**Kick-off memo: dry cleaning robot for solar rows**

Our customer operates solar parks in dry country, where dust builds up faster than its crews can brush it off. It needs a self-powered dry-brush cleaning robot that spans a row one module high and travels along it. The customer runs the machines itself and pays for every repair. Worn parts must therefore change with hand tools, and two people must be able to take a dead robot off anywhere in the row.

- Volume: 1,500 a year. Selling price: under 3,500 euros.
- Row: framed modules 2,278 mm up the slope and 1,134 mm wide, with frames 35 mm deep, a 12 mm lip and 20 mm gaps. Tilt is 30°. Purlins 60 mm deep run 650 mm either side of the middle.
- Neighbouring modules may stand 20 mm proud or 20 mm further up the slope. Tables twist by up to 5°.
- Weight goes on the frames, never on the glass. The full height of the glass is brushed.
- Duty: a 600 m row, out and back, once a day on one charge, with two hours' running time. There is no mains at the rows.
- Electrical system: 25.6 V, to suit the customer's service equipment. Electrical boxes, motors and switches to IP65. Air up to 45 °C.
- At most 50 kg, and at most 3 m long to fit the service vans.
- The structure carries 250 N pressed down at mid-span.
- Parked at the row's end, it stays put in gusts of 35 m/s. The site will fix simple steelwork under the purlins to our drawing.
- Row ends are open, and the robot must not run off them. A stop control lies within 400 mm of both the high and the low edge.

We are a sheet-metal and machining shop with one small moulding press. It takes nothing over 420 × 250 mm, and we don't weld aluminium.

**Design reasoning**

**1. What slope and wind do to a light machine**

I budget 39 kg. At 30° that puts 39 × 9.81 × cos 30° = 331 N into the frames and 191 N down the slope. With a friction coefficient of 0.35 on dusty frames, grip along the row is 0.35 × (331 + 191) = 183 N.

A 35 m/s gust has 0.61 × 35² = 750 Pa. On a side silhouette of about 0.6 m² with a drag coefficient of 1.25 it pushes with 560 N, so brakes alone can't park the robot. The same pressure under a 0.58 m² charging panel lifts with about 430 N, more than the 331 N that holds it down. The robot needs a positive lock and something under the frames.

**2. Hang from the top edge, leave the bottom edge free**

Rollers bearing on both edges would jam at the first module that sits 20 mm up the slope. Two guide rollers therefore hang the robot from the upper edge, and the lower pair stands 90 mm clear. Two small skew rollers, 35 mm off the lower edge, limit drift and yaw.

Four travel wheels, 330 mm apart at each end, run on the frame lips. The lower wheels sit further inboard on longer axles, so they stay on the lip when the robot floats 35 mm uphill. At full yaw and a 20 mm step, one of them stands 35 + 20 + 95 × sin 5.7° = 64 mm up the slope from its usual place. A 65 mm tread like the others would then miss the lip by 19 mm and bear on the glass. The lower treads are therefore 95 mm wide, with the extra 30 mm on the outside, and keep 10 mm of lip.

**3. One beam and a swivel**

A rigid four-wheeled frame would lift a wheel on a twisted table. The lower end unit turns ±13° on a 29.7 mm trunnion in polymer bushes. Twist of 5° plus one wheel on a 20 mm step (atan 20/330 = 3.5°) makes 8.5°, and opposite steps at both edges make 12°. With only ±10° a wheel would lift there. Two M8 screw heads stop the swing against the beam.

The beam is a 100 × 60 × 2 tube in 6063-T6, 2,392 mm long. Under 250 N at mid-span it bends 2.2 mm (FL³/48EI, L = 2,247 mm, I = 395,000 mm⁴), at about 12 MPa beside a 25 mm cable hole. A 60 × 40 tube would bend about 8 mm. It also couldn't house the switches, which reach 43 mm inside with their plugs. A one-piece beam still fits the van, so there is no folding joint.

**4. Drive each end separately**

A single motor with a cross shaft would save a motor, but it ties both ends together, and the robot couldn't skew itself free of a step. Four wheel motors would add the cost of two gear motors. I use one 24 V gear motor at each end, with an 06B chain to both wheels.

- Speed: 43 rpm × 15/19 × π × 0.12 m = 12.8 m/min.
- Torque for each pair of wheels: 0.9 × 10 × 19/15 = 11.4 N·m rated, 17.1 N·m at the current limit.
- Need at a 20 mm step: a wheel with 83 N and its roller with 96 N, at a 45 mm lever, take 8 N·m. With uneven load I expect 9 to 14 N·m, still to be tested.
- Chain: 15 N·m on a 22.9 mm radius pulls 655 N, and an 06B chain breaks at 8,900 N.
- Worst axle: one lower wheel carrying its whole end and half of the 250 N press (166 + 125 N, say 300 N), at 119 mm from its bearing, gives 108 MPa in the 15 mm shaft and 797 N on that 6002 bearing, before chain pull.

The upper rollers carry the slope load, so mitre gears drive them. Wheels and rollers share a 120 mm diameter and roll at one speed. The lower rollers only idle, which saves two gear pairs.

**5. A brush that follows wear**

The 140 mm brush presses 15 mm into the glass. Eight bought bristle sleeves sit on a 50 × 2 tube, which sags about 1 mm under their weight and its own. They cover 8 × 282.5 + 7 × 2 = 2,274 mm: the 2,254 mm from lip to lip, and 20 mm more down the slope. Beside a module that sits 20 mm higher, the robot hangs 20 mm higher too, and a brush from lip to lip would leave a strip that wide dusty. The lower stub is 20 mm shorter than the upper one, so that there is still room to slide the brush out. A 56 mm gear motor and a belt give 0.95 × 1.6 × 26/22 = 1.8 N·m at 195 rpm. Slots let brush and motor sink 5 mm together as the bristles wear.

**6. Holding on in a gale**

A 5 mm sheet hook at each end reaches 90 mm under the frame, with 20 mm of clearance for steps. Four M6 screws from below release each hook, so that a dead robot can lift off in mid-row once the sensors' leads part there too.

At the row's end, a 12 mm bolt in each end unit drops into a slotted rail under the purlins. Each takes 280 N. With the robot blown up onto its hooks the lever is 48 mm, which gives 79 MPa. The bolt runs in a guide, so a small self-locking actuator can move it.

**7. Energy without mains**

A charging dock would need a supply at every row. Instead the robot carries a 100 W panel and eight lithium iron phosphate cells in series, 25.6 V and 12 Ah. That is 307 Wh, or about three hours of full sun before losses. The pack, charger and controller lie under the panel, out of the sun.

**8. Making it at 1,500 a year**

- Plates, keels, hooks, brackets, box lids: 5052 sheet, laser cut and bent where needed, then screwed together, since we don't weld aluminium.
- Gearboxes and beam plugs: slices of 6063 extrusion, then machined. The profile gives the gear chamber and the voids without milling.
- Shafts, sleeves, caps, lock bolts: turned stainless 303.
- Spacers, bushes, trunnion, lock guides: turned 6061.
- Sprockets: sintered, then hardened.
- Wheel hubs: one PA6-GF30 moulding for six of the eight wheels and rollers and a wider one for the two lower wheels, each over a knurled bush, with a TPU tread moulded on.
- Control and battery boxes: moulded polycarbonate. The larger measures 398 × 196 mm and fits our press.
- Covers: about 440 mm wide, too big for the press, so they are vacuum formed in ASA with 3° of draft.
- Gaskets: die-cut sponge.
- Bought: motors, actuators, bearings, gears, chains, belt, sensors, switches, panel, battery, charger.

**9. Cables**

Looms run inside the beam to a distributor in each end unit. They are made and tested with their plugs on, and split grommets close round them afterwards. Plugs on the boxes are coded by use. The two travel motors' plugs are alike, as are the M8 plugs of sensors and locks, so these leads and their sockets get printed labels. The panel's plug has a coding of its own: in the control box it would let the pack heat the panel. The lower motor's lead crosses the swivel in a free bow.

**10. Assembly and service**

1. Fit rivet nuts, switches and looms in the beam.
2. Bolt on the upper inner plate with its plug, then brush motor, brush and belt.
3. Build the complete lower unit on its trunnion and slide its plug into the beam.
4. Build up the upper end in the same way: gearboxes, keel with lock and hook, outer plate with motor, wheels and chain.
5. Mount boxes, brackets and panel, then the covers.
6. Roll the robot on from the row's end.

For a new brush, the robot is lifted off without its hooks, once their sensors' leads part there, and the upper cover is removed. The pulley and the bearing rings are loosened and the hanger unscrewed; the brush then slides downhill out of its upper bearing and drops out below. Each wheel comes off with one end screw.

**11. Check against the brief**

- Mass: 39 kg budgeted, about 43 kg when the units are added up. Below 50 kg either way; to be weighed.
- Length: met, 2.63 m over the cover screws.
- Weight on frames: met. The upper treads bear on at least 7 mm of lip, 1.5 mm above the glass. The lower ones keep at least 10 mm of it, even at full yaw and pushed fully uphill at a 20 mm step, which costs the common hub.
- Full glass height: met while the robot runs square, also beside a module that sits 20 mm higher up the slope. Missed at full yaw: the brush's lower end rises 165 × sin 5.7° + 2,346 × (1 − cos 5.7°) = 28 mm and has 20 mm to spare, or none at a step. The brush must grow 28 mm down the slope, since at a step any yaw leaves a strip. Missed at each row end: the edge sensors stop the robot with the brush 250 mm from the edge, so about 200 mm of glass stays unbrushed there. Can the site extend the frames' edges by that much, with plates for the edge sensors to see, or may the strip stay?
- Steps: 9 to 14 N·m expected, about 15 at 43 kg, against 17.1 N·m. The push that the rear wheels must give is to be worked out; torque, push and the grip on dusty frames are to be tested.
- Twist: met, 13° against the 12° that opposite steps at both edges ask for.
- 600 m out and back: 94 minutes at 12.8 m/min. Two hours allow an average of 6 A, while all motors at rated load draw 8.6 A and the controls 1 A. That empties the pack in 75 minutes, so it must grow if the running current exceeds 6 A. To be tested.
- 25.6 V: met.
- IP65: motors and switches are bought to it; our two boxes are to be tested. The end housings only keep dust out, and they drain.
- 45 °C air: pack temperature is to be tested. Such cells are commonly charged only up to 45 °C, which a boxed pack will exceed: it needs cells with a higher limit, or charging in cooler hours.
- 250 N at mid-span: met by the beam, with about 36 MPa at the hole's rim against a yield of 170 MPa. The panel covers the beam there, and its glass and brackets are to be tested under that load.
- 35 m/s parked: the bolts take a steady push at 79 MPa (yield 190) and their guides at about 73 MPa (280 N × 117 mm / 452 mm³; yield 240). The knock after 9 mm of play in the slots is to be worked out; the keels and the lift on the hooks are to be tested. Caught in mid-row, the robot slides above about 18 m/s, as the panel's lift costs grip, so it must be called home early. Missed there: it could also slide off an open row end and fall on someone. The site's steelwork needs a removable stop at both ends, built for that impact, which is to be worked out.
- Open row ends: four edge sensors look 85 mm ahead of the wheels. Stopping within 80 mm needs only 0.28 m/s², or 0.38 m/s² once the sensors ignore the 20 mm gaps. To be tested.
- Stop controls: met, 319 mm from the high edge and 59 mm from the low one.
- Hand-tool repair and removal: wheels, brush, motors and hooks are screwed on. The shaft bearings are a press fit and need a puller. To be tested. Two people lift about 22 kg each, one at the high edge, 1.67 m up; grips and footing for that aren't settled. Missed in mid-row: an unscrewed hook still hangs on its sensors' leads, which need couplings below the keel. Their place is to be worked out.
- Price: not costed, which must be done before release. Idle lower rollers, one hub for six of the eight places and formed covers serve it.

To the buyer: the model that follows doesn't have the couplings at the hooks, the stops at the row's ends or the longer brush yet. We won't release it before all three are in.

design.py (build123d, millimetres) builds the pieces and their assembly, and ends with product, the parts list, where each made piece names the folder of its shop programs. Its other words: bodies: what moves as one, the first standing still; joins: how the copies of a body hold; joints: a tree, each at 0 in the pose drawn; after: joints that move first; holds_by: the pair that keeps a setting, or hand, or load; stops: copies that meet at the end of a range; couples: gears, screws, belts and cables; cables: drawn only; order: each copy with the way it comes from, and how far; show: about six seconds of the product at work; stands: false if it is held, hung or bolted down; mounted: what a wall, door or bench holds; comes_out: pulls right out; planet: wheels on a carrier; yearly: how many are made in a year; spec: the ratings, loads, sizes and flows of such a product; drives: what moves each axis. Part 1 of 4:

FILE: design.py
"""Row-spanning dry cleaning robot for solar arrays, standing on two modules of its row."""

import functools
import math

from build123d import *


# The robot's frame: x along the row, y up the slope, z normal to the glass, z = 0 on the module frames.
# An end unit's frame: x across, v outward from the plane of its guide rollers' axes, z as before.

# Solar table
TILT, TABLE_HEIGHT = 30, 1100
MODULE_L, MODULE_W, MODULE_T, MODULE_LIP, MODULE_GAP, GLASS_Z, GLASS_T = 2278, 1134, 35, 12, 20, -1.5, 5
JOINT_X = -335  # the gap between the two modules
PURLIN_Y, PURLIN_W, PURLIN_H, LEG_X = 650, 50, 60, 850
PARK_X, RAIL_SIZE, RAIL_WALL, RAIL_SLOT, RAIL_OVER = -1050, (60, 40), 3, (30, 110), 70  # the site's parking rail, under the purlins at the row's end

# Wheels and end units
WHEEL_D, WHEEL_W, WHEEL_X = 120, 65, 165  # travel wheels and guide rollers alike, but for the lower wheels' skirt
AXLE_Z = WHEEL_D / 2
TREAD_T, RIBS, GROOVE_W, GROOVE_DEEP = 5, 56, 2.8, 2.5
HUB_WALL, HUB_BOSS_D, HUB_BOSS_L, HUB_BUSH_D, HUB_MOUTH, HUB_RIBS, HUB_DRAFT = 3.5, 32, 40, 25, 16, 6, 1
HUB_SKIRT = 30  # the lower wheels are this much wider, toward the housing, and stay on the lip at full float and yaw beside a step of 20
SKEW_GAP = 90  # the lower guide rollers stand this far off the frame, and have no drive; off the row the robot stands on its four guide rollers
UPPER_Y, LOWER_Y = (MODULE_L + WHEEL_D) / 2, -(MODULE_L + WHEEL_D) / 2 - SKEW_GAP
UPPER_WHEEL_V, LOWER_WHEEL_V, ROLLER_TOP = -62, -114, -12

# Covers
UPPER_TOP, LOWER_TOP, SHOULDER_Z, BOTTOM_Z = 314, 258, 112, 8
SHOULDER_X, WAIST_X, FLANK_SLOPE, OUTLINE_R, WAIST_R = 212, 158, 0.4, 16, 30
RIM_V, FACE_V, COVER_T, COVER_DRAFT, COVER_EDGE_R = -56, 67, 3, 3, 7
FACE_SCREWS = [(side * x, z) for x, z in ((118, 165), (195, 30)) for side in (-1, 1)]
TOP_SCREW_INSET, TOP_SCREW_V, COVER_HOLE = 43, 26, 5  # the holes leave the cover room to grow in the sun
RIM_BAND, RIM_STEP, RIM_RAMP = 7, 1.5, 20
FLANK_VENT, FLANK_VENT_Z, FLANK_VENT_V, FLANK_VENT_HOLE = 48, 187, 18, 25
GASKET_W, GASKET_INSET, COLLAR_BORE, COLLAR_OUTSIDE = 5, 1, 41, 52
STEP_Z = 24  # inboard of its keel the upper unit ends this high, and passes modules that stand 20 proud and 20 up the slope
DRAIN_X, DRAIN_V, DRAIN_D, KEEL_DRAIN = 100, 57, 4, 19

# Corner gearbox, measured from where the two shafts cross
BEARING_BORE, BEARING_D, BEARING_W = 15, 32, 9  # 6002-2RS
BOX_W, BOX_IN, BOX_OUT, BOX_TOP, BOX_BOTTOM, CHAMBER_IN, CHAMBER_OUT = 56, -42, 39, 26, -40, -31.5, 28
NECK_W, NECK_END, NECK_SHOULDER, NECK_HOLE, BOX_STOCK = 44, -61, -33, 26, 0.5
BOX_SCREWS = [(x, y) for x in (-21, 21) for y in (-19, 19)]
NECK_SCREWS = [(x, y) for x in (-21, 21) for y in (-14, 14)]
DOWEL_X, DOWEL_D, DOWEL_FIT, DOWEL_PLAY = 22, 4, 0.02, 0.1  # tight in the gearbox, free in the plate
GEAR_MODULE, GEAR_TEETH, GEAR_FACE, GEAR_FRONT, GEAR_BACK, GEAR_BACKLASH = 2, 24, 9, -15, -31, 0.25
GEAR_BORE = 15.04  # E7, which slides over the bearing seat
GEAR_LID_T, GEAR_LID_PLAY, GEAR_LID_INSET, GEAR_LID_DROP, GEAR_LID_DEEP = 0.5, 0.3, 1, 60, 7
GEAR_LID_SCREWS = [(11, (BOX_IN + CHAMBER_IN) / 2), (-11, (BOX_OUT + CHAMBER_OUT) / 2)]
SHAFT_D, COLLAR_D, SHAFT_SHORT, SHAFT_CHAMFER = 15, 18, 1, 0.5  # a shaft ends short of its hub, so that the end screw clamps
SEAT_D, FREE_D, END_FLOAT = 15.01, 14.97, 0.2  # bearing seats k6; the bearings slide over the rest, and float between the plates
KEY_W, KEY_FLOOR, KEYWAY_TOP, HUB_KEYWAY, SHORT_KEY, LONG_KEY = 5, 4.5, 9.8, 5.03, 12, 25  # DIN 6885 A
END_THREAD, END_DEEP, CAP_D, CAP_T, CAP_HOLE, CAP_MOUTH = 6, 13, 22, 4, 6.4, 13.44  # ISO 10642 M6
SLEEVE_D, SLIP_BORE, SEAL_HOLE = 20, 15.1, 23

# Plates
INNER_T, OUTER_T, OUTER_INSET, BEND_R = 5, 3, 8, 3
PLATE_IN, PLATE_OUT = BOX_IN - INNER_T, BOX_OUT + OUTER_T
SPACER_X, SPACER_Z, SPACER_D, SPACER_DEEP = 74, 205, 12, 14
STANDOFF_D, CLINCH_D = 7.1, 5.4
SPLITTER_SIZE, SPLITTER_DROP, SPLITTER_PITCH, SPLITTER_SCREWS = (92, 44, 16), 33, 15, [(-30, -27), (30, -27)]  # from its loom's socket, on the beam's axis
KEEL_T, KEEL_H, KEEL_OUT, STRIP_H, STRIP_FITTED, NOTCH_R = 4, 19, 43, 20, 3.6, 3  # the keel's sponge strips are squeezed 28%
KEEL_L, KEEL_IN, KEEL_Z = 2 * WHEEL_X + BOX_W, BOX_IN + STRIP_FITTED, AXLE_Z + NECK_END - KEEL_T
NOTCH_X, NOTCH_V = KEEL_L / 2 + STRIP_FITTED, KEEL_OUT + STRIP_FITTED
SILL_LAP, SILL_OUTSET, SILL_PLAY, CORNER_SEAL_L = 12, 1.5, 1.3, 22

# Wind hooks. They pass steps of 20 between modules
HOOK_T, HOOK_R, HOOK_W, HOOK_Z, HOOK_LEG_V, HOOK_CLINCH_D = 5, 7, 190, -55, -27, 8.7
HOOK_LAP, UPPER_HEEL, LOWER_HEEL, HOOK_ROOT_Z = 90, 16, 60, KEEL_Z - HOOK_T
FRAME_VS = -WHEEL_D / 2, -WHEEL_D / 2 - SKEW_GAP  # the module's upper and lower edge
HOOK_SCREWS = [(x, v) for x in (-80, 80) for v in (-14.5, 7)]
FLOAT = 35  # the skew rollers let the robot slide this far up the slope, or yaw 5.7 degrees; the upper hook still laps 55 and the upper wheels 30
SKEW_ROLLER_D, SKEW_ROLLER_L, SKEW_ROLLER_X = 40, 36, 70
SKEW_ROLLERS_AT = [(x, FLOAT + SKEW_ROLLER_D / 2 - WHEEL_D / 2 - SKEW_GAP) for x in (-SKEW_ROLLER_X, SKEW_ROLLER_X)]

# Parking locks, one in each end unit
GUST_LOAD = 280  # newtons on each bolt at 35 m/s along the row. With the robot lifted onto its hooks the bolt still passes the rail's wall, and bears 80 MPa
LOCK_X, LOCK_V, LOCK_STROKE, LOCK_SCREW_X, LOCK_WINDOW = 23, 4, 50, 15, (42, 20)
LOCKS_AT = (LOCK_X, LOCK_V), (-LOCK_X, LOCK_V)  # upper and lower, in line up the slope
BOLT_D, BOLT_L, BOLT_POINT, BOLT_SOCKET, BOLT_DEEP, BOLT_MOUTH = 12, 74, 2, 6, 10, 0.3
LOCK_BORE, LOCK_GUIDE_D, LOCK_GUIDE_L, LOCK_FLANGE, LOCK_FLANGE_T, LOCK_PILOT = BOLT_D + 0.2, 18, 69, 40, 12, 18.25
ACTUATOR_D, ACTUATOR_L, NOSE_D, NOSE_L, NOSE_DEEP, ROD_D, ROD_OUT, ROD_TIP = 20, 110, 14, 7, 9, 8, 9, 8  # the nose is M14 x 1
ROD_TIP_D, ROD_EYE, LOCK_PIN_D, LOCK_PIN_L, LOCK_PIN_IN = 5, 2.5, 2, 10, 4  # spring pin ISO 8752, tight in the bolt and free in the rod's eye

# Sensors
SENSOR_X, SENSOR_Z, SENSOR_L, SENSOR_BACK, OUTLET_L = 46, -28, 45, 8, 3  # the upper ones end 23 off the frame, and 10 at a step of 20
NOZZLE_L, NOZZLE_BORE, DRIP_LOOP, DRIP_ASIDE = 15, 8, 26, 8  # a sound nozzle takes up the upper range sensors' blind zone; their leads hang in a loop behind them
EDGE_X, EDGE_INSET = WHEEL_X + 85, 60  # an edge sensor looks up at the module ahead of each of the four wheels
EDGE_SIZE, EDGE_NOSE, EDGE_SCREW_XS = (30, 10, 11), 6, (-9, -19)
EDGE_VS = [v - EDGE_INSET for v in FRAME_VS]
BAR_W, BAR_H, BAR_L, BAR_SCREW_X, BAR_TIE_X, BAR_DEEP = 20, 12, 2 * (EDGE_X + 10), 60, 130, 8  # either end bears 800 N
BAR_VS, BAR_Z = [v - (BAR_W + EDGE_SIZE[1]) / 2 for v in EDGE_VS], HOOK_Z - HOOK_T - BAR_H  # the bars end 5 above the guide rollers, their sensors 7
EDGE_Z = HOOK_Z - HOOK_T + 1 - EDGE_SIZE[2] / 2
P_CLIP_T, P_CLIP_REACH, TOE_CLIP_VS, TIE_W, TIE_T = 1.2, 10, [(-65,), (-65, -155)], 3.6, 1
M8_STUB, M8_ELBOW, M8_ARM, M8_PLUG_L = 6, 12, 17, 30  # M8 x 1 connectors, IEC 61076-2-104
SENSOR_LEAD_V, LEAD_HOLE, CABLE_HOLE = 25, 16, 20
LEAD_D, LOOM_D, POWER_D, COAX_D = 4, 5, 6, 3
SENSOR_XS, EDGE_LEAD_XS = [(-SENSOR_X, 0, SENSOR_X), (0,)], (69, 54)  # upper, lower
LEAD_XS = [(-x, *between, x) for x, between in zip(EDGE_LEAD_XS, SENSOR_XS)]

MOTOR_BELOW_TOP, TRAVEL_PCD, TRAVEL_BOSS, TRAVEL_D, TRAVEL_L, TRAVEL_SHAFT, TRAVEL_FLAT = 37, 35, 28, 45, 156, 10, 8.5
CHAIN_PITCH, CHAIN_ROLLER, TOOTH_W, MOTOR_TEETH, WHEEL_TEETH, IDLER_TEETH = 9.525, 6.35, 5.3, 15, 19, 13
SPROCKET_BACK, WHEEL_SPROCKET_L, WHEEL_SPROCKET_HUB, MOTOR_SPROCKET_L, MOTOR_SPROCKET_HUB, MOTOR_SET_SCREW = 56, 15 + END_FLOAT, 25, 10.8, 24, 8
IDLER_X, IDLER_Z, IDLER_SLOT, IDLER_BUSH_D, IDLER_BUSH_L, WASHER_T = 112, 116, 26, 14, 15, 1.6  # the slots take up two pitches of wear

# Beam and swivel
BEAM_W, BEAM_H, BEAM_WALL, BEAM_R, BEAM_Z = 100, 60, 2, 4, 160
BEAM_TOP, SWIVEL_GAP = BEAM_Z + BEAM_H / 2, 2
BEAM_ENDS = LOWER_Y - PLATE_IN + SWIVEL_GAP, UPPER_Y + PLATE_IN
PLUG_L, PLUG_PLAY, PLUG_BORE, PLUG_CHAMFER, PLUG_SIDE_SCREWS, PLUG_DEEP = 60, 0.25, 34, 0.5, (15, 45), 20
PLUG_R, PLUG_LEAD_IN, PLUG_VOID_X, PLUG_VOID = 3, 1, 27, (10, 44)
PLUG_PORTS = [(x, y) for y in (18, -18) for x in (-38, 38)]
TRUNNION_D, TRUNNION_L, TRUNNION_BORE, TRUNNION_FLANGE, TRUNNION_FLANGE_T, TRUNNION_PCD = 29.7, 74, 18, 58, 8, 46  # its 30 mm nylon bushes close when pressed in and swell when wet
TRUNNION_PILOT = TRUNNION_D + 0.3
SUNK_HOLE, SUNK_MOUTH, SUNK_UNDER = 5.3, 11.6, 0.2  # ISO 10642 M5, just under the plate's face
CLIP_AT, CLIP_GROOVE, CLIP_SLOT = INNER_T + 2 * SWIVEL_GAP + PLUG_L + 0.6, 28.6, 1.6  # DIN 471
SWIVEL, STOP_HEAD, STOP_X = 13, 13, 34
STOP_Y, START_Y, SWITCH_HOLE, SWITCH_L = 820, -1026, 22.5, 26  # IEC 60947-5-1, 22 mm
LOWER_STOP_Y = -1080  # on top of the beam, in the open between the panel and the lower housing
KEY_SWITCH_Y, ACCESS_HOLE = -870, 40  # in the beam's side, within reach from the low edge
ANTENNA_AT, ANTENNA_L, ANTENNA_HOLE = (-36, 980), 125, 6.5
SMA_D, SMA_PITCH, SMA_STUD, SMA_NUT, SMA_REACH, SMA_PLUG_L = 6.35, 25.4 / 36, 11, (8, 2.4), 4, 18  # SMA, 1/4-36 UNS
GROMMETS, GROMMET_HOLE, GROMMET_WAY, RIVET_NUT_HOLE = [(0, -1138), (12, -190), (16, 945), (0, 330)], 25, 4.5, 7
SWIVEL_BOW, OVER_LOOM = 16, 10  # the lower motor's lead rises over the loom, and crosses the swivel in a bow 48 long from grommet to motor

# Brush
BRUSH_D, BRUSH_PRESS = 140, 15  # a step of 20 between modules lifts the brush 10, and its soft bristles, 42 long, still press 5
CORE_D, CORE_WALL, CORE_L = 50, 2, 2276
BRUSH_REACH = 20  # the brush reaches this far past the lower lip, for modules that sit lower than their neighbour
BRUSH_Z = GLASS_Z + BRUSH_D / 2 - BRUSH_PRESS
SLEEVES, SLEEVE_L, TUFT_ROWS, TUFTS, BRISTLE_SLEEVE_D, SLEEVE_PILOT = 8, 282.5, 4, 18, 56, 3.3
SLEEVE_GAP, SLEEVE_PLAY, SLEEVE_LEAD_IN = 2, 0.2, 1  # the sleeves reach from the frame's upper lip to BRUSH_REACH past its lower one, and each has room to grow in the heat
SLEEVE_YS = [(k - (SLEEVES - 1) / 2) * (SLEEVE_L + SLEEVE_GAP) for k in range(SLEEVES)]
CORE_PLUG_D, CORE_PLUG_L, CORE_PLUG_RIM = CORE_D - 2 * CORE_WALL - 0.5, 28, 3
PIN_D, PIN_IN, STUB_D, STUB_L, STUB_FLAT, STUB_FLAT_L = 5, 8, 14.98, 84, 14, 26
UNIT_BOLTS, UNIT_EAR = 53, 6  # flange unit KFL002
HANGER_Y, HANGER_SCREW_X, HANGER_SCREW_YS = -1180, 38, (-1167, -1145)
BELT_PITCH, BELT_W, SMALL_PULLEY, LARGE_PULLEY, PULLEY_V, PULLEY_HUB_L = 5, 15, 22, 26, -38, 8  # HTD 5M
BRUSH_MOTOR_Z, BRUSH_PCD, BRUSH_BOSS, BRUSH_MOTOR_L = BRUSH_Z + 170, 44, 32, 156
TAKE_UP, MOTOR_SLOT, SLOT_DROP = 5, 6, 2  # brush and motor set 5 down as the bristles wear, and the motor 1 up to tension the belt

# Charging panel
PANEL_L, PANEL_W, PANEL_T, PANEL_Y, PANEL_TOP, PANEL_LIP = 1460, 396, 25, -275, 285, 11
CELL_W, CELL_L, CELL_T, CELL_ROWS = 182, 91, 0.5, 15
BRACKET_T, BRACKET_X, BRACKET_REACH, BRACKET_WEB, BRACKET_LEG, BRACKET_HOLE = 3, BEAM_W / 2 + 1, 192, 24, 22, 13
BRACKET_SIDE_ZS, BRACKET_TOP_XS = (145, 175), (100, 178)
BRACKET_Y = PANEL_L / 2 - 1
BRACKET_SCREW_Y = BRACKET_Y - BEND_R - BRACKET_T - BRACKET_HOLE
MIDDLE_Y, MIDDLE_FOOT_X = PANEL_Y - BEND_R - BRACKET_T - BRACKET_HOLE, 30
JUNCTION_Y = -450

# Battery, charger and control box, in the panel's shade and below its frame
BATTERY_Y, BATTERY_Z, BATTERY_L, BATTERY_W, BATTERY_H = -770, 10, 290, 150, 40
BATTERY_SHIFT, PACK_PLUG_X, PACK_PLUG, PACK_PLUG_IN, PACK_PLUG_GRIP = -33, 30, (10.2, 5.2, 14), 6, 0.04  # the pack leaves 68 at one end for its XT30 plug and lead
PACK_SIZE, RIB_T, RIB_H, RIB_X, PAD_T = (168, 370, 52), 2.6, 16, 55, 5
PACK_FEET = [(x, y) for x in (-30, 30) for y in (-125, 125)]
CHARGER_Y, CHARGER_SIZE, CHARGER_SCREW_Y, CHARGER_PORT_Z = -400, (56, 84, 24), 52, 16
CASE_Y, CASE_SIZE, CASE_WALL, CASE_R, CASE_FLANGE, CASE_DRAFT = 65, (140, 190, 52), 4, 10, 14, 1
CASE_Z, CASE_GASKET_T, CASE_SEAL, LID_T, LID_SCREW_PITCH, LID_SEAT_D = BEAM_TOP + 1, 2, 1.4, 3, 100, 7.5
LID_PILOT, LID_PILOT_MOUTH, BOARD_PILOT = 3.4, 3.7, 2.5  # cored for tapping screws 4.2 and 2.9 in polycarbonate
CASE_FEET = [(x, y) for x in (-30, 30) for y in (-45, 45)]
LIMITER_D, LIMITER_FLANGE, LIMITER_T = 8, 12, 1  # steel bushes in the floors take the screws' clamp
PORT_D, PORT_PITCH, PORT_Z, PORT_RING = 16, 32, 29, 1  # M16 x 1.5, each on a rubber ring that is squeezed from 1.2, with room for a spanner 34 across
CASE_VENT_Y = -42
SOCKET_FACE, SOCKET_TAIL, M12_REACH, M12_PLUG_L = 4, 12, 8, 42  # M12 x 1 connectors, IEC 61076-2
MIDDLE_GROMMET = 37, CASE_Z + 31  # where the battery's and the charger's leads pass the middle bracket
BOARD_W, BOARD_L, BOARD_T, BOARD_Z = 120, 130, 1.6, 12
BOARD_HOLES = [(x, y) for x in (-55, 55) for y in (-45, 45)]

BASE = (Align.CENTER, Align.CENTER, Align.MIN)
HANG = (Align.CENTER, Align.CENTER, Align.MAX)
PITCHES = {3: 0.5, 4: 0.7, 5: 0.8, 6: 1, 8: 1.25}


def tan(degrees):
    return math.tan(math.radians(degrees))


def polar(radius, degrees):
    return radius * math.cos(math.radians(degrees)), radius * math.sin(math.radians(degrees))


def square(pcd, first=45):
    return [polar(pcd / 2, first + 90 * k) for k in range(4)]


def turned(points):
    """A solid of revolution about z, from its half section (radius, z)."""
    with BuildPart() as solid:
        with BuildSketch(Plane.XZ):
            Polygon(*points, align=None)
        revolve(axis=Axis.Z)
    return solid.part


def tapped(d, deep):
    """A blind tapped hole that runs down from z = 0, drilled four pitches further."""
    core, floor = (d - PITCHES[d]) / 2, -deep - 4 * PITCHES[d]
    return turned([(0, 0), (d / 2 + 0.3, 0), (d / 2, -0.3), (d / 2, -deep), (core, -deep), (core, floor), (0, floor - core / tan(59))])


def bend(root, width, t, r, angle):
    """The bend that carries a sheet on along root's x (a positive angle folds up), and the plane of the next leg."""
    hinge = Axis(root.from_local_coords((0, 0, t + r if angle > 0 else -r)), root.y_dir * (-1 if angle > 0 else 1))
    section = Face(Wire.make_polygon([root.from_local_coords((0, y * width / 2, z)) for y, z in ((-1, 0), (1, 0), (1, t), (-1, t))]))
    turn = Axis((0, 0, 0), hinge.direction)
    origin = hinge.position + (root.origin - hinge.position).rotate(turn, abs(angle))
    return Solid.revolve(section, abs(angle), hinge), Plane(origin, root.x_dir.rotate(turn, abs(angle)), root.z_dir.rotate(turn, abs(angle)))


def leg(length, width, r=5):
    """The outline of a leg that starts at its bend."""
    with BuildSketch() as outline:
        Rectangle(length, width, align=(Align.MIN, Align.CENTER))
        fillet(outline.vertices().group_by(Axis.X)[-1], r)
    return outline.sketch


# Covers and plates. They are drawn upright, y being the robot's z.

def top_x(top):
    return round(WAIST_X - FLANK_SLOPE * (top - SHOULDER_Z))


def housing_outline(top, inset):
    half = [(SHOULDER_X, BOTTOM_Z), (SHOULDER_X, SHOULDER_Z), (WAIST_X, SHOULDER_Z), (top_x(top), top)]
    with BuildSketch() as outline:
        Polygon(*half, *[(-x, z) for x, z in reversed(half)], align=None)
        waist = [v for v in outline.vertices() if abs(v.Y - SHOULDER_Z) < 1 and abs(v.X) < WAIST_X + 1]
        fillet([v for v in outline.vertices() if v not in waist], OUTLINE_R)
        fillet([v for v in outline.vertices() if any(v.distance_to(corner) < 1 for corner in waist)], WAIST_R)
        offset(amount=-inset)
    return outline.sketch


def under_step():
    """What the upper inner plate and its gasket leave free for a module that stands proud."""
    with BuildSketch() as room:
        with Locations((0, STEP_Z)):
            Rectangle(3 * SHOULDER_X, 2 * STEP_Z, align=(Align.CENTER, Align.MAX))
    return room.sketch


def top_screws(top):
    """Where the two upper screws seat on the cover, in the cover's own frame."""
    z = top + (FACE_V - TOP_SCREW_V) * tan(COVER_DRAFT)
    return [Pos(side * (top_x(top) - TOP_SCREW_INSET), z, TOP_SCREW_V) * Rot(COVER_DRAFT - 90, 0, 0) for side in (-1, 1)]


def cover_body(top, wall):
    """The cover's outside (wall 0) or the room in it."""
    depth, inset = FACE_V - wall - RIM_V, wall - (FACE_V - RIM_V) * tan(COVER_DRAFT)
    with BuildPart() as band:  # the rim steps out, which leads the cover onto its gasket
        with BuildSketch(Plane.XY.offset(RIM_V)):
            add(housing_outline(top, inset - RIM_STEP))
        extrude(amount=RIM_BAND + (COVER_T - wall) * tan(RIM_RAMP / 2), taper=COVER_DRAFT)
        extrude(band.faces().sort_by(Axis.Z)[-1], amount=2 * RIM_STEP / tan(RIM_RAMP), taper=RIM_RAMP)
    with BuildPart() as body:
        with BuildSketch(Plane.XY.offset(RIM_V)):
            add(housing_outline(top, inset))
        extrude(amount=depth, taper=COVER_DRAFT)
        fillet(body.edges().group_by(Axis.Z)[-1], COVER_EDGE_R - wall)
        add(band.part)
    return body.part


DRAINS = [Pos(side * DRAIN_X, BOTTOM_Z - (FACE_V - DRAIN_V) * tan(COVER_DRAFT), DRAIN_V) * Rot(90 - COVER_DRAFT, 0, 0) for side in (-1, 1)]
FLANK_LEAN = math.degrees(math.atan2(WAIST_X - top_x(LOWER_TOP), LOWER_TOP - SHOULDER_Z))
FLANK_VENTS = [Pos(side * (WAIST_X - (FLANK_VENT_Z - SHOULDER_Z) * tan(FLANK_LEAN)), FLANK_VENT_Z, FLANK_VENT_V) * Rot(0, 0, 90 - side * (90 - FLANK_LEAN))
               * Pos((FACE_V - FLANK_VENT_V) * tan(COVER_DRAFT), 0) * Rot(0, 90 - COVER_DRAFT, 0) for side in (-1, 1)]
LOWER_OPENINGS = [(seat, DRAIN_D) for seat in DRAINS] + [(seat, FLANK_VENT_HOLE) for seat in FLANK_VENTS]


def cover_holes(top, openings):
    return [(seat, COVER_HOLE) for seat in [Pos(x, z, FACE_V) for x, z in FACE_SCREWS] + top_screws(top)] + openings


def cover(top, openings):
    with BuildPart() as shell:
        add(cover_body(top, 0))
        add(cover_body(top, COVER_T), mode=Mode.SUBTRACT)
        with BuildSketch(Plane.XZ):  # the keel fills this notch
            with Locations((0, NOTCH_V)):
                RectangleRounded(2 * NOTCH_X, FACE_V - RIM_V, NOTCH_R, align=(Align.CENTER, Align.MAX))
        extrude(amount=-(BOTTOM_Z + 2 * COVER_T), mode=Mode.SUBTRACT)
        for seat, d in cover_holes(top, openings):
            with Locations(seat):
                Hole(d / 2, 2 * COVER_T)
    return shell.part


def make_upper_cover():
    with BuildPart() as shell:
        add(cover(UPPER_TOP, []))
        with BuildSketch(Plane.YZ):  # the rim's lower corners are cut back to the keel
            with Locations((STEP_Z, KEEL_IN)):
                RectangleRounded(2 * STEP_Z, 2 * STEP_Z, NOTCH_R, align=(Align.MAX, Align.MAX))
        extrude(amount=2 * SHOULDER_X, both=True, mode=Mode.SUBTRACT)
    return shell.part


def make_lower_cover():
    return cover(LOWER_TOP, LOWER_OPENINGS)


def cover_gasket(top):
    with BuildPart() as gasket:
        with BuildSketch():
            add(housing_outline(top, GASKET_INSET - GASKET_W))
            add(housing_outline(top, GASKET_INSET), mode=Mode.SUBTRACT)
            if top == UPPER_TOP:
                add(under_step(), mode=Mode.SUBTRACT)
        extrude(amount=INNER_T)
    return gasket.part


def make_upper_gasket():
    return cover_gasket(UPPER_TOP)


def make_lower_gasket():
    return cover_gasket(LOWER_TOP)


def make_motor_collar():
    """Glued behind the inner plate, it hugs the travel motor where that comes through."""
    with BuildPart() as collar:
        Cylinder(COLLAR_OUTSIDE / 2, INNER_T, align=BASE)
        Hole(COLLAR_BORE / 2)
    return collar.part


def inner_plate(top):
    """What both inner plates share."""
    with BuildSketch() as plate:
        add(housing_outline(top, GASKET_INSET))
        with Locations((-WHEEL_X, AXLE_Z), (WHEEL_X, AXLE_Z)):
            Circle(SEAL_HOLE / 2, mode=Mode.SUBTRACT)
            with Locations(*BOX_SCREWS):
                Circle(2.75, mode=Mode.SUBTRACT)
            with Locations((-DOWEL_X, 0), (DOWEL_X, 0)):
                Circle((DOWEL_D + DOWEL_PLAY) / 2, mode=Mode.SUBTRACT)
        with Locations((-SPACER_X, SPACER_Z), (SPACER_X, SPACER_Z)):
            Circle(2.75, mode=Mode.SUBTRACT)
        with Locations((0, top - MOTOR_BELOW_TOP)):
            Circle(TRAVEL_D / 2 + 0.5, mode=Mode.SUBTRACT)
    return plate.sketch


def brush_seat():
    """The openings for the brush's stub and its flange unit; the slots set how hard the bristles press."""
    with BuildSketch() as openings:
        with Locations((0, BRUSH_Z - TAKE_UP / 2)):
            SlotCenterToCenter(TAKE_UP, SHAFT_D + 3, rotation=90)
            with Locations((-UNIT_BOLTS / 2, 0), (UNIT_BOLTS / 2, 0)):
                SlotCenterToCenter(TAKE_UP, 6.6, rotation=90)
    return openings.sketch


def make_upper_inner_plate():
    with BuildPart() as plate:
        with BuildSketch():
            add(inner_plate(UPPER_TOP))
            add(under_step(), mode=Mode.SUBTRACT)
            add(brush_seat(), mode=Mode.SUBTRACT)
            with Locations((0, BEAM_Z)):
                Circle(CABLE_HOLE / 2, mode=Mode.SUBTRACT)
                with Locations(*PLUG_PORTS):
                    Circle(4.5, mode=Mode.SUBTRACT)
            with Locations((0, BRUSH_MOTOR_Z - SLOT_DROP)):  # slots tension the belt
                SlotCenterToCenter(MOTOR_SLOT, BRUSH_BOSS + 0.2, rotation=90, mode=Mode.SUBTRACT)
                with Locations(*square(BRUSH_PCD, 0)):
                    SlotCenterToCenter(MOTOR_SLOT, 5.3, rotation=90, mode=Mode.SUBTRACT)
        extrude(amount=INNER_T)
    return plate.part


SUNK_SEATS = [Pos(x, BEAM_Z + y, INNER_T) for x, y in square(TRUNNION_PCD)]
STOP_DROP = (BEAM_H + STOP_HEAD) / 2 / math.cos(math.radians(SWIVEL)) + STOP_X * tan(SWIVEL)
STOP_SCREWS = [(x, BEAM_Z - STOP_DROP) for x in (-STOP_X, STOP_X)]  # at each end of the swivel one head meets the beam's underside


def make_lower_inner_plate():
    with BuildPart() as plate:
        with BuildSketch():
            add(inner_plate(LOWER_TOP))
            with Locations((0, BEAM_Z)):
                Circle(TRUNNION_PILOT / 2, mode=Mode.SUBTRACT)
            with Locations(*STOP_SCREWS):
                Circle(4.2, mode=Mode.SUBTRACT)
        extrude(amount=INNER_T)
        with Locations(*SUNK_SEATS):
            CounterSinkHole(SUNK_HOLE / 2, SUNK_MOUTH / 2, counter_sink_angle=90)
    return plate.part


def clinch_seats(top):
    """Where the top screws' axes meet the outer plate's flange, in that plate's frame."""
    return [Pos(0, 0, PLATE_OUT) * Rot(0, 180, 0) * seat * Pos(0, 0, -COVER_T) for seat in top_screws(top)]


def outer_plate(top, upper):
    """Carries the travel motor, the idlers and the cover; z = 0 is its outer face, and its flange folds inboard."""
    reach, angle = BEND_R + OUTER_T, 90 - COVER_DRAFT
    fold = top + (FACE_V - PLATE_OUT) * tan(COVER_DRAFT) - COVER_T - reach * tan(angle / 2)
    width = 2 * (top_x(top) - TOP_SCREW_INSET + 13)
    corner, flange = bend(Plane((0, fold, 0), (0, 1, 0), (0, 0, 1)), width, OUTER_T, BEND_R, angle)
    with BuildPart() as plate:
        with BuildSketch():
            add(housing_outline(top, OUTER_INSET))
            with Locations((0, fold)):
                Rectangle(2 * SHOULDER_X, 20, align=(Align.CENTER, Align.MIN), mode=Mode.SUBTRACT)
                Rectangle(width, 10, align=(Align.CENTER, Align.MAX))
            with Locations((-WHEEL_X, AXLE_Z), (WHEEL_X, AXLE_Z)):
                Circle(WHEEL_SPROCKET_HUB / 2 + 1, mode=Mode.SUBTRACT)
                with Locations(*BOX_SCREWS):
                    Circle(2.75, mode=Mode.SUBTRACT)
            with Locations((0, AXLE_Z + 4)):
                RectangleRounded(230, 60, 15, mode=Mode.SUBTRACT)
            with Locations((0, BEAM_Z + 2)):
                RectangleRounded(130, 44, 15, mode=Mode.SUBTRACT)
            with Locations((0, top - MOTOR_BELOW_TOP)):
                Circle(TRAVEL_BOSS / 2 + 0.05, mode=Mode.SUBTRACT)
                with Locations(*square(TRAVEL_PCD)):
                    Circle(2.15, mode=Mode.SUBTRACT)
            with Locations((-SPACER_X, SPACER_Z), (SPACER_X, SPACER_Z)):
                Circle(2.75, mode=Mode.SUBTRACT)
            with Locations((-IDLER_X, IDLER_Z), (IDLER_X, IDLER_Z)):
                SlotCenterToCenter(IDLER_SLOT, 6.6, mode=Mode.SUBTRACT)
            with Locations(*FACE_SCREWS):
                Circle(STANDOFF_D / 2, mode=Mode.SUBTRACT)
            if upper:
                with Locations((0, BRUSH_MOTOR_Z - SLOT_DROP)):  # a key reaches the brush motor's screws through this
                    Circle(BRUSH_PCD / 2 + MOTOR_SLOT, mode=Mode.SUBTRACT)
            with Locations(*[(x, BEAM_Z + z) for x, z in SPLITTER_SCREWS]):
                Circle(2.25, mode=Mode.SUBTRACT)
        extrude(amount=OUTER_T)
        add(corner)
        with BuildSketch(flange):
            add(leg(20, width))
        extrude(amount=OUTER_T)
        with Locations(*clinch_seats(top)):
            Hole(CLINCH_D / 2, 2 * OUTER_T)
    return plate.part


def make_upper_outer_plate():
    return outer_plate(UPPER_TOP, True)


def make_lower_outer_plate():
    return outer_plate(LOWER_TOP, False)


def make_plate_spacer():
    length = BOX_OUT - BOX_IN
    with BuildPart() as spacer:
        Cylinder(SPACER_D / 2, length, align=BASE)
        chamfer(spacer.edges().filter_by(GeomType.CIRCLE), 0.5)
        with Locations(Pos(0, 0, length), Rot(180, 0, 0)):
            add(tapped(5, SPACER_DEEP), mode=Mode.SUBTRACT)
    return spacer.part


def keel_holes(e):
    """For the hook's nuts, the sensors' leads and the parking lock; e is 0 at the upper end and 1 at the lower."""
    lock = Pos(*LOCKS_AT[e], KEEL_T)
    holes = [(Pos(x, v, KEEL_T), HOOK_CLINCH_D) for x, v in HOOK_SCREWS] + [(Pos(x, SENSOR_LEAD_V, KEEL_T), LEAD_HOLE) for x in LEAD_XS[e]]
    return holes + [(lock, LOCK_PILOT)] + [(lock * Pos(side * LOCK_SCREW_X, 0), 5.3) for side in (-1, 1)]


def keel_flange():
    return leg(KEEL_H - 2 * KEEL_T, KEEL_L, 2)


def sill():
    """The upper keel's inner flange: it shuts the housing below the inner plate, round the gearboxes and out to the cover."""
    root, foot = KEEL_Z + 2 * KEEL_T, (Align.CENTER, Align.MIN)
    with BuildSketch() as flange:
        add(housing_outline(UPPER_TOP, -SILL_OUTSET))
        with Locations((0, root)):
            Rectangle(KEEL_L, STEP_Z, align=foot)
            Rectangle(3 * SHOULDER_X, STEP_Z + SILL_LAP - root, align=foot, mode=Mode.INTERSECT)
        with Locations(*[(x, AXLE_Z + BOX_BOTTOM - BOX_STOCK) for x in (-WHEEL_X, WHEEL_X)]):
            Rectangle(BOX_W + 2 * SILL_PLAY, STEP_Z, align=foot, mode=Mode.SUBTRACT)
        with Locations((0, BRUSH_Z - TAKE_UP)):  # clears the brush pulley's hub at its lowest
            Circle(SHAFT_D + 1, mode=Mode.SUBTRACT)
    return flange.sketch.moved(Rot(0, 0, -90) * Pos(0, -root))


def keel(holes, drain_v, inner_flange):
    """A channel that holds both guide shafts' bearings in, and floors the housing against the brush's dust."""
    reach = 2 * KEEL_T
    with BuildPart() as channel:
        with BuildSketch():
            with Locations((0, (KEEL_IN + KEEL_OUT) / 2)):
                Rectangle(KEEL_L, KEEL_OUT - KEEL_IN - 2 * reach)
            with Locations((-WHEEL_X, 0), (WHEEL_X, 0)):
                Circle(SEAL_HOLE / 2, mode=Mode.SUBTRACT)
                with Locations(*NECK_SCREWS):
                    Circle(2.75, mode=Mode.SUBTRACT)
            with Locations((-DRAIN_X, drain_v), (DRAIN_X, drain_v)):  # on the downhill side
                Circle(DRAIN_D / 2, mode=Mode.SUBTRACT)
        extrude(amount=KEEL_T)
        for side, v, outline in ((-1, KEEL_IN, inner_flange), (1, KEEL_OUT, keel_flange())):
            corner, flange = bend(Plane((0, v - side * reach, 0), (0, side, 0), (0, 0, 1)), KEEL_L, KEEL_T, KEEL_T, 90)
            add(corner)
            with BuildSketch(flange):
                add(outline)
            extrude(amount=KEEL_T)
        for seat, d in holes:
            with Locations(seat):
                Hole(d / 2, KEEL_T)
    return channel.part


UPPER_KEEL_HOLES, LOWER_KEEL_HOLES = keel_holes(0), keel_holes(1)


def make_upper_keel():
    return keel(UPPER_KEEL_HOLES, KEEL_IN + KEEL_DRAIN, sill())


def make_lower_keel():
    return keel(LOWER_KEEL_HOLES, KEEL_OUT - KEEL_DRAIN, keel_flange())


def make_keel_seal():
    """Stuck round the keel's flanges and the gearbox necks; the cover's notch and the inner plate squeeze it."""
    with BuildPart() as strip:
        with BuildSketch():
            with Locations((0, (KEEL_IN + KEEL_OUT) / 2)):
                RectangleRounded(KEEL_L + 2 * GASKET_W, KEEL_OUT - KEEL_IN + 2 * GASKET_W, GASKET_W)
                Rectangle(KEEL_L, KEEL_OUT - KEEL_IN, mode=Mode.SUBTRACT)
        extrude(amount=STRIP_H)
    return strip.part


def make_upper_keel_seal():
    """It runs round three sides, and ends on the sill."""
    with BuildPart() as strip:
        add(make_keel_seal())
        split(bisect_by=Plane.XZ.offset(-KEEL_IN - KEEL_T), keep=Keep.BOTTOM)
    return strip.part


def sill_seal(length):
    """Stuck on the sill, where the upper inner plate laps it."""
    with BuildPart() as strip:
        Box(length, GASKET_W, SILL_LAP, align=(Align.CENTER, Align.MAX, Align.MIN))
    return strip.part


def hook_holes(e):
    leg_seats = [Pos(x, HOOK_LEG_V, SENSOR_Z - HOOK_ROOT_Z) * Rot(-90, 0, 0) for x in SENSOR_XS[e]]
    return [(Pos(x, v, HOOK_T), 6.6) for x, v in HOOK_SCREWS] + [(seat, 12.5) for seat in leg_seats]


def toe_seats(places):
    """Places under a hook's toe, with z pointing away from it."""
    return [Pos(x, v, HOOK_Z - HOOK_T - HOOK_ROOT_Z) * Rot(180, 0, 0) for x, v in places]


def hook_taps(e):
    return [(seat, 4) for seat in toe_seats([(side * (EDGE_LEAD_XS[e] - P_CLIP_REACH), v) for v in TOE_CLIP_VS[e] for side in (-1, 1)])]


def bar_seats(e):
    """Where the sensor bar's screws are sunk into the top of the toe."""
    return [Pos(side * BAR_SCREW_X, BAR_VS[e], HOOK_Z - HOOK_ROOT_Z) for side in (-1, 1)]


def hook(e, heel_v, lock_room, holes):
    """Carries the sensors, and reaches under the module frame against the wind. It unscrews from below, so that a dead robot can be lifted off once the sensors' leads part there too."""
    root, drop = HOOK_LEG_V + HOOK_R, HOOK_ROOT_Z - HOOK_Z - 2 * HOOK_R
    first, down = bend(Plane((0, root, 0), (0, -1, 0), (0, 0, 1)), HOOK_W, HOOK_T, HOOK_R, -90)
    second, toe = bend(down.shift_origin(down.origin + down.x_dir * drop), HOOK_W, HOOK_T, HOOK_R, 90)
    with BuildPart() as bracket:
        with BuildSketch():
            with Locations(Pos(0, root) * Rot(0, 0, 90)):
                add(leg(heel_v - root, HOOK_W))
            with Locations((LOCKS_AT[e][0], LOCK_V - LOCK_WINDOW[1] / 2)):
                RectangleRounded(LOCK_WINDOW[0], lock_room, LOCK_GUIDE_D / 2, align=(Align.CENTER, Align.MIN), mode=Mode.SUBTRACT)
        extrude(amount=HOOK_T)
        add([first, second])
        with BuildSketch(down):
            Rectangle(drop, HOOK_W, align=(Align.MIN, Align.CENTER))
        with BuildSketch(toe):
            add(leg(toe.origin.Y - FRAME_VS[e] + HOOK_LAP, HOOK_W, 10))
        extrude(amount=HOOK_T)
        for seat, d in hook_holes(e) + hook_taps(e) + holes:
            with Locations(seat):
                Hole(d / 2, HOOK_T)
        with Locations(*bar_seats(e)):
            CounterSinkHole(SUNK_HOLE / 2, SUNK_MOUTH / 2, HOOK_T, counter_sink_angle=90)
    return bracket.part


def make_upper_hook():
    return hook(0, UPPER_HEEL, 2 * LOCK_WINDOW[1], [])


def make_lower_hook():
    grommet_rooms = [(Pos(x, SENSOR_LEAD_V, HOOK_T), LEAD_HOLE + 3) for x in LEAD_XS[1]]
    return hook(1, LOWER_HEEL, LOCK_WINDOW[1], grommet_rooms + [(seat, 8.4) for seat in toe_seats(SKEW_ROLLERS_AT)])


EDGE_SCREW_SEATS = [Pos(side * (EDGE_X + x), BAR_W / 2, EDGE_Z - BAR_Z) * Rot(-90, 0, 0) for side in (-1, 1) for x in EDGE_SCREW_XS]
BAR_SCREW_SEATS = [Pos(side * BAR_SCREW_X, 0, BAR_H) for side in (-1, 1)]


def make_sensor_bar():
    """A flat bar under each hook's toe. The edge sensors lie against its side, short of its ends and its underside, so that the bar takes every knock."""
    with BuildPart() as bar:
        Box(BAR_L, BAR_W, BAR_H, align=BASE)
        with Locations(*BAR_SCREW_SEATS):
            Hole(2.5)  # M5
        with Locations(*EDGE_SCREW_SEATS):
            add(tapped(3, BAR_DEEP), mode=Mode.SUBTRACT)
    return bar.part


# Parking lock

def make_lock_guide():
    """z = 0 lies on the keel. The tube leads the wind's load from the bolt into the keel, and keeps it off the actuator."""
    r, bore, core, nose, top, c = LOCK_GUIDE_D / 2, LOCK_BORE / 2, (NOSE_D - 1) / 2, NOSE_D / 2, LOCK_FLANGE_T, SHAFT_CHAMFER
    floor = top - NOSE_DEEP - 2
    with BuildPart() as guide:
        add(turned([(0, -LOCK_GUIDE_L), (r - c, -LOCK_GUIDE_L), (r, c - LOCK_GUIDE_L), (r, 0), (LOCK_FLANGE / 2, 0), (LOCK_FLANGE / 2, top - c), (LOCK_FLANGE / 2 - c, top), (0, top)]))
        Hole(bore)
        add(turned([(0, top), (nose + 0.3, top), (nose, top - 0.3), (nose, top - NOSE_DEEP), (core, top - NOSE_DEEP), (core, floor), (0, floor - core / tan(59))]), mode=Mode.SUBTRACT)
        with GridLocations(2 * LOCK_SCREW_X, 0, 2, 1):
            Hole(2.5)  # M5
    return guide.part


def make_lock_bolt():
    """z = 0 bears on the shoulder of the actuator's rod. The bolt hangs on the rod's eye with play, so that only the guide takes side load."""
    r = BOLT_SOCKET / 2
    with BuildPart() as bolt:
        Cylinder(BOLT_D / 2, BOLT_L, align=HANG)
        chamfer(bolt.edges().group_by(Axis.Z)[0], BOLT_POINT)
        chamfer(bolt.edges().group_by(Axis.Z)[-1], SHAFT_CHAMFER)
        add(turned([(0, 0), (r + BOLT_MOUTH, 0), (r, -BOLT_MOUTH), (r, -BOLT_DEEP), (0, -BOLT_DEEP - r / tan(59))]), mode=Mode.SUBTRACT)
        with Locations(Pos(0, 0, -LOCK_PIN_IN) * Rot(90, 0, 0)):
            Hole(LOCK_PIN_D / 2)
    return bolt.part


def make_lock_actuator():
    """z = 0 is the shoulder behind its nose. Motor, gears and lead screw aren't drawn"""
    r, bore, room = ACTUATOR_D / 2, ROD_D / 2 + 0.05, LOCK_STROKE + 4
    with BuildPart() as actuator:
        add(turned([(bore, -NOSE_L), (NOSE_D / 2, -NOSE_L), (NOSE_D / 2, 0), (r, 0), (r, ACTUATOR_L), (3.5, ACTUATOR_L), (3.5, ACTUATOR_L + OUTLET_L), (0, ACTUATOR_L + OUTLET_L),
                    (0, room + 4), (bore + 2, room + 4), (bore + 2, 4), (bore, 4)]))
        with Locations((0, r, 6), (0, -r, 6)):  # spanner flats
            Box(ACTUATOR_D, 3, 8, align=BASE, mode=Mode.SUBTRACT)
    return actuator.part


def make_lock_rod():
    r, tip, collar = ROD_D / 2, ROD_TIP_D / 2, LOCK_STROKE + 4
    with BuildPart() as rod:
        add(turned([(0, -ROD_OUT - ROD_TIP), (tip, -ROD_OUT - ROD_TIP), (tip, -ROD_OUT), (r, -ROD_OUT), (r, collar), (r + 2, collar), (r + 2, collar + 4), (0, collar + 4)]))
        with Locations(Pos(0, 0, -ROD_OUT - LOCK_PIN_IN) * Rot(90, 0, 0)):
            Hole(ROD_EYE / 2)
    return rod.part


# Corner gearbox and shafts

def gearbox_profile():
    """The extrusion, in (v, z), with stock on both walls and on the neck."""
    n, inner, outer, end = NECK_W / 2, BOX_IN - BOX_STOCK, BOX_OUT + BOX_STOCK, NECK_END - BOX_STOCK
    with BuildSketch() as profile:
        Polygon((inner, BOX_TOP), (inner, BOX_BOTTOM), (-n, BOX_BOTTOM), (-n, end), (n, end), (n, BOX_BOTTOM), (outer, BOX_BOTTOM),
                (outer, BOX_TOP), (CHAMBER_OUT, BOX_TOP), (CHAMBER_OUT, CHAMBER_IN), (CHAMBER_IN, CHAMBER_IN), (CHAMBER_IN, BOX_TOP), align=None)
        fillet(profile.vertices(), 1.5)
    return profile.sketch


def make_gearbox():
    r = BEARING_D / 2
    with BuildPart() as box:
        with BuildSketch(Plane.YZ):
            add(gearbox_profile())
        extrude(amount=BOX_W / 2, both=True)
        with Locations((0, BOX_IN, NECK_END)):  # the faces that the plates and the keel bolt to
            Box(BOX_W, BOX_OUT - BOX_IN, BOX_TOP - NECK_END, align=(Align.CENTER, Align.MIN, Align.MIN), mode=Mode.INTERSECT)
        with Locations(Rot(-90, 0, 0)):  # one bore for both axle bearings
            add(turned([(0, BOX_IN), (r + 0.5, BOX_IN), (r, BOX_IN + 0.5), (r, BOX_OUT - 0.5), (r + 0.5, BOX_OUT), (0, BOX_OUT)]), mode=Mode.SUBTRACT)
        add(turned([(0, NECK_END), (r + 0.5, NECK_END), (r, NECK_END + 0.5), (r, NECK_SHOULDER), (NECK_HOLE / 2, NECK_SHOULDER), (NECK_HOLE / 2, CHAMBER_IN), (0, CHAMBER_IN)]), mode=Mode.SUBTRACT)
        with BuildSketch(Plane.XZ):
            with Locations(*BOX_SCREWS):
                Circle(2.5)
        extrude(amount=-BOX_IN, both=True, mode=Mode.SUBTRACT)
        with BuildSketch(Plane.XZ):
            with Locations((-DOWEL_X, 0), (DOWEL_X, 0)):
                Circle((DOWEL_D - DOWEL_FIT) / 2)
        extrude(amount=-BOX_IN, mode=Mode.SUBTRACT)
        with Locations(*[Pos(x, y, NECK_END) * Rot(180, 0, 0) for x, y in NECK_SCREWS]):
            add(tapped(5, SPACER_DEEP), mode=Mode.SUBTRACT)
        with Locations(*[(x, y, BOX_TOP) for x, y in GEAR_LID_SCREWS]):
            add(tapped(4, GEAR_LID_DEEP), mode=Mode.SUBTRACT)
    return box.part


def make_gear_lid():
    """Shuts the top and both sides of the gears' chamber, and keeps their grease in. It is bedded in sealant, which isn't drawn"""
    half, middle, length = BOX_W / 2 + GEAR_LID_PLAY - GEAR_LID_T, (BOX_IN + BOX_OUT) / 2, BOX_OUT - BOX_IN - 2 * GEAR_LID_INSET
    with BuildPart() as lid:
        with BuildSketch():
            with Locations((0, middle)):
                Rectangle(2 * half, length)
            with Locations(*GEAR_LID_SCREWS):
                Circle(2.25, mode=Mode.SUBTRACT)
        extrude(amount=GEAR_LID_T)
        for side in (-1, 1):
            corner, flange = bend(Plane((side * half, middle, 0), (side, 0, 0), (0, 0, 1)), length, GEAR_LID_T, GEAR_LID_T, -90)
            add(corner)
            with BuildSketch(flange):
                add(leg(GEAR_LID_DROP - GEAR_LID_T, length, 2))
            extrude(amount=GEAR_LID_T)
    return lid.part


GEAR_KEY = (GEAR_FRONT + GEAR_BACK) / 2, SHORT_KEY
SPROCKET_KEY = SPROCKET_BACK - SHAFT_SHORT - 1.5 - SHORT_KEY / 2, SHORT_KEY
AXLE_SEAT, GUIDE_SEAT = (BOX_IN, BOX_OUT - END_FLOAT), (NECK_END + END_FLOAT, NECK_SHOULDER)  # over both bearings
ROLLER_FACE = ROLLER_TOP - AXLE_Z


def hub_key(face):
    return face - HUB_BOSS_L / 2, LONG_KEY


def axle_sizes(face, geared):
    """Ends, seat, collar and keys (middle, length) of a shaft. Without a gear, the collar reaches from bearing to bearing."""
    collar = GEAR_FRONT if geared else AXLE_SEAT[0] + BEARING_W, AXLE_SEAT[1] - BEARING_W
    return (face - HUB_BOSS_L + SHAFT_SHORT, SPROCKET_BACK - SHAFT_SHORT), AXLE_SEAT, collar, [hub_key(face), *[GEAR_KEY] * geared, SPROCKET_KEY]


UPPER_AXLE, LOWER_AXLE = axle_sizes(UPPER_WHEEL_V, True), axle_sizes(LOWER_WHEEL_V, False)

GUIDE_SHAFT = (ROLLER_FACE - HUB_BOSS_L + SHAFT_SHORT, GEAR_FRONT - SHAFT_SHORT), GUIDE_SEAT, (GUIDE_SEAT[0] + BEARING_W, GUIDE_SEAT[1] - BEARING_W), [hub_key(ROLLER_FACE), GEAR_KEY]


def shaft(ends, seat, collar, keys):
    with BuildPart() as rod:
        for d, (start, end) in ((FREE_D, ends), (SEAT_D, seat), (COLLAR_D, collar)):
            with Locations((0, 0, start)):
                Cylinder(d / 2, end - start, align=BASE)
        chamfer(rod.edges().group_by(Axis.Z)[0] + rod.edges().group_by(Axis.Z)[-1], SHAFT_CHAMFER)
        with Locations(Pos(0, 0, ends[1]), Pos(0, 0, ends[0]) * Rot(180, 0, 0)):
            add(tapped(END_THREAD, END_DEEP), mode=Mode.SUBTRACT)
        with BuildSketch(Plane.YZ.offset(KEY_FLOOR)):
            for middle, length in keys:
                with Locations((0, middle)):
                    SlotOverall(length, KEY_W, rotation=90)
        extrude(amount=KEY_W, mode=Mode.SUBTRACT)
    return rod.part


def make_upper_axle():
    return shaft(*UPPER_AXLE)


def make_lower_axle():
    return shaft(*LOWER_AXLE)


def make_guide_shaft():
    return shaft(*GUIDE_SHAFT)


def sleeve(length):
    """Spaces a hub from its bearing, and carries the V-ring."""
    with BuildPart() as tube:
        Cylinder(SLEEVE_D / 2, length, align=BASE)
        chamfer(tube.edges().filter_by(GeomType.CIRCLE), 0.4)
        Hole(SLIP_BORE / 2)
    return tube.part


def make_upper_sleeve():
    return sleeve(BOX_IN - UPPER_WHEEL_V)


def make_lower_sleeve():
    return sleeve(BOX_IN - LOWER_WHEEL_V)


def make_guide_sleeve():
    return sleeve(GUIDE_SEAT[0] - ROLLER_FACE)


def make_end_cap():
    """Clamps a hub, gear or sprocket on its shaft's end."""
    with BuildPart() as cap:
        Cylinder(CAP_D / 2, CAP_T, align=BASE)
        chamfer(cap.edges().filter_by(GeomType.CIRCLE).group_by(Axis.Z)[-1], SHAFT_CHAMFER)
        with Locations((0, 0, CAP_T)):
            CounterSinkHole(CAP_HOLE / 2, CAP_MOUTH / 2, counter_sink_angle=90)
    return cap.part


def keyed_bore(d, key=KEY_W):
    with BuildSketch() as bore:
        Circle(d / 2)
        Rectangle(KEYWAY_TOP, key, align=(Align.MIN, Align.CENTER))
    return bore.sketch


# Wheels and rollers; z = 0 is the closed face, toward the housing

def hub_body(skirt=0):
    r = WHEEL_D / 2 - TREAD_T
    return turned([(0, -skirt), (r - (WHEEL_W + skirt) * tan(HUB_DRAFT), -skirt), (r, WHEEL_W), (0, WHEEL_W)])


def make_wheel_hub():
    r, lean, boss = WHEEL_D / 2 - TREAD_T - HUB_WALL, tan(HUB_DRAFT), HUB_BOSS_D / 2
    floor = r - (WHEEL_W - HUB_WALL) * lean
    with BuildPart() as wheel:
        add(hub_body())
        with BuildSketch(Plane.XZ) as hollow:
            Polygon((boss, HUB_WALL), (floor, HUB_WALL), (r, WHEEL_W), (0, WHEEL_W), (0, HUB_BOSS_L), (boss - HUB_BOSS_L * lean / 2, HUB_BOSS_L), align=None)
            fillet(hollow.vertices().group_by(Axis.Y)[0], 1.2)
        revolve(axis=Axis.Z, mode=Mode.SUBTRACT)
        with BuildSketch(Plane.XY.offset(HUB_WALL)):
            with PolarLocations(boss - 2, HUB_RIBS):
                Rectangle(floor - boss + 4, 2.6, align=(Align.MIN, Align.CENTER))
        extrude(amount=HUB_BOSS_L - HUB_WALL - 4, taper=HUB_DRAFT)
        Hole(HUB_BUSH_D / 2)
    return wheel.part


def make_lower_wheel_hub():
    """The common hub with a skirt toward the housing, which is hollow from that side."""
    r, lean = WHEEL_D / 2 - TREAD_T - WHEEL_W * tan(HUB_DRAFT), HUB_SKIRT * tan(HUB_DRAFT)
    with BuildPart() as wheel:
        add(make_wheel_hub())
        add(turned([(r - lean - HUB_WALL, -HUB_SKIRT), (r - lean, -HUB_SKIRT), (r, 0), (r - 2 * lean - HUB_WALL, 0)]))
    return wheel.part


def make_hub_bush():
    """Knurled, and moulded into the hub: it takes the key and the end screw's clamp."""
    with BuildPart() as bush:
        Cylinder(HUB_BUSH_D / 2, HUB_BOSS_L, align=BASE)
        with Locations(Rot(180, 0, 0)):
            CounterSinkHole(SLIP_BORE / 2, HUB_MOUTH / 2, counter_sink_angle=90)
        with BuildSketch():
            add(keyed_bore(SLIP_BORE, HUB_KEYWAY))
        extrude(amount=HUB_BOSS_L, mode=Mode.SUBTRACT)
    return bush.part


def tread_body(ribs, width=WHEEL_W):
    with BuildPart() as tyre:
        Cylinder(WHEEL_D / 2, width, align=BASE)
        fillet(tyre.edges().filter_by(GeomType.CIRCLE), 3)
        if ribs:
            with PolarLocations(WHEEL_D / 2, ribs, 180 / ribs):
                Box(2 * GROOVE_DEEP, GROOVE_W, width, align=BASE, mode=Mode.SUBTRACT)
    return tyre.part


def tread(ribs, skirt=0):
    with BuildPart() as tyre:
        add(Pos(0, 0, -skirt) * tread_body(ribs, WHEEL_W + skirt))
        add(hub_body(skirt), mode=Mode.SUBTRACT)
    return tyre.part


def make_wheel_tread():
    return tread(RIBS)


def make_lower_wheel_tread():
    return tread(RIBS, HUB_SKIRT)


def make_roller_tread():
    return tread(0)


# Chain and belt drives

def pitch_radius(teeth):
    return CHAIN_PITCH / 2 / math.sin(math.pi / teeth)


def wrap(wheels, pitch):
    """A loop round wheels (x, y, radius, pitches a turn; the radius is negative for one outside the loop):
    for each wheel its arc's first heading and sweep, the pitches on it, and the pitches of the run that leaves it."""
    runs = []
    for (x0, y0, r0, _), (x1, y1, r1, _) in zip(wheels, wheels[1:] + wheels[:1]):
        apart = math.hypot(x1 - x0, y1 - y0)
        runs.append((math.atan2(y1 - y0, x1 - x0) + math.asin((r0 - r1) / apart), math.sqrt(apart ** 2 - (r0 - r1) ** 2) / pitch))
    parts = []
    for k, (_, _, r, teeth) in enumerate(wheels):
        sense = math.copysign(1, r)
        sweep = sense * (runs[k][0] - runs[k - 1][0]) % math.tau
        parts.append((runs[k - 1][0], sense * sweep, sweep * teeth / math.tau, runs[k][1]))
    return parts


def on_wheel(wheel, heading, out=0):
    x, y, r, _ = wheel
    return Vector(x + (r + out) * math.sin(heading), y - (r + out) * math.cos(heading))


def loop_length(wheels, pitch):
    return sum(arc + run for _, _, arc, run in wrap(wheels, pitch))


def loop_points(wheels, pitch):
    """The chain's pins or the belt's teeth, and the angle of the first of them on each wheel."""
    points, phases, s = [], [], 0
    for wheel, (heading, sweep, arc, run) in zip(wheels, wrap(wheels, pitch)):
        phases.append(math.degrees(heading + sweep * s / arc) - 90)
        while s < arc + run - 1e-3:
            way = heading + sweep * min(s / arc, 1)
            points.append(on_wheel(wheel, way) + Vector(math.cos(way), math.sin(way)) * max(s - arc, 0) * pitch)
            s += 1
        s -= arc + run
    return points[:round(loop_length(wheels, pitch))], phases


@functools.cache
def chain_wheels(top):
    """Wheel sprocket, idler, motor sprocket, idler, wheel sprocket; the idlers are slid in until an even number of links is taut."""
    def wheels(x):
        wheel, idler = (pitch_radius(WHEEL_TEETH), WHEEL_TEETH), (-pitch_radius(IDLER_TEETH), IDLER_TEETH)
        return [(WHEEL_X, AXLE_Z, *wheel), (x, IDLER_Z, *idler), (0, top - MOTOR_BELOW_TOP, pitch_radius(MOTOR_TEETH), MOTOR_TEETH), (-x, IDLER_Z, *idler), (-WHEEL_X, AXLE_Z, *wheel)]
    tight, slack = IDLER_X - IDLER_SLOT / 2, IDLER_X + IDLER_SLOT / 2
    links = 2 * math.ceil(loop_length(wheels(slack), CHAIN_PITCH) / 2)
    for _ in range(30):
        x = (tight + slack) / 2
        tight, slack = (x, slack) if loop_length(wheels(x), CHAIN_PITCH) > links else (tight, x)
    return wheels(x)


def sprocket_outline(teeth):
    """ISO 606 teeth, with a roller's seat on +x."""
    pitch_r, seat = pitch_radius(teeth), 0.505 * CHAIN_ROLLER + 0.05
    half, flank = math.radians(70 - 45 / teeth), CHAIN_PITCH - seat
    foot = Vector(pitch_r - seat * math.cos(half), seat * math.sin(half))
    centre = foot + Vector(-math.cos(half), math.sin(half)) * flank
    waist, tip = (centre + Vector(math.cos(half - a), -math.sin(half - a)) * flank for a in (0.25, 0.5))
    with BuildSketch() as outline:
        with BuildLine():
            for k in range(teeth):
                a, b, c = (p.rotate(Axis.Z, 360 * k / teeth) for p in (foot, waist, tip))
                d, e, f = (Vector(p.X, -p.Y).rotate(Axis.Z, 360 * (k + 1) / teeth) for p in (tip, waist, foot))
                ThreePointArc(a, b, c)
                Line(c, d)
                ThreePointArc(d, e, f)
                ThreePointArc(f, polar(pitch_r - seat, 360 * (k + 1) / teeth), foot.rotate(Axis.Z, 360 * (k + 1) / teeth))
        make_face()
    return outline.sketch


def flatted_bore(d, flat):
    with BuildSketch() as bore:
        Circle(d / 2)
        with Locations((flat, 0)):
            Rectangle(d, d, mode=Mode.SUBTRACT)
    return bore.sketch
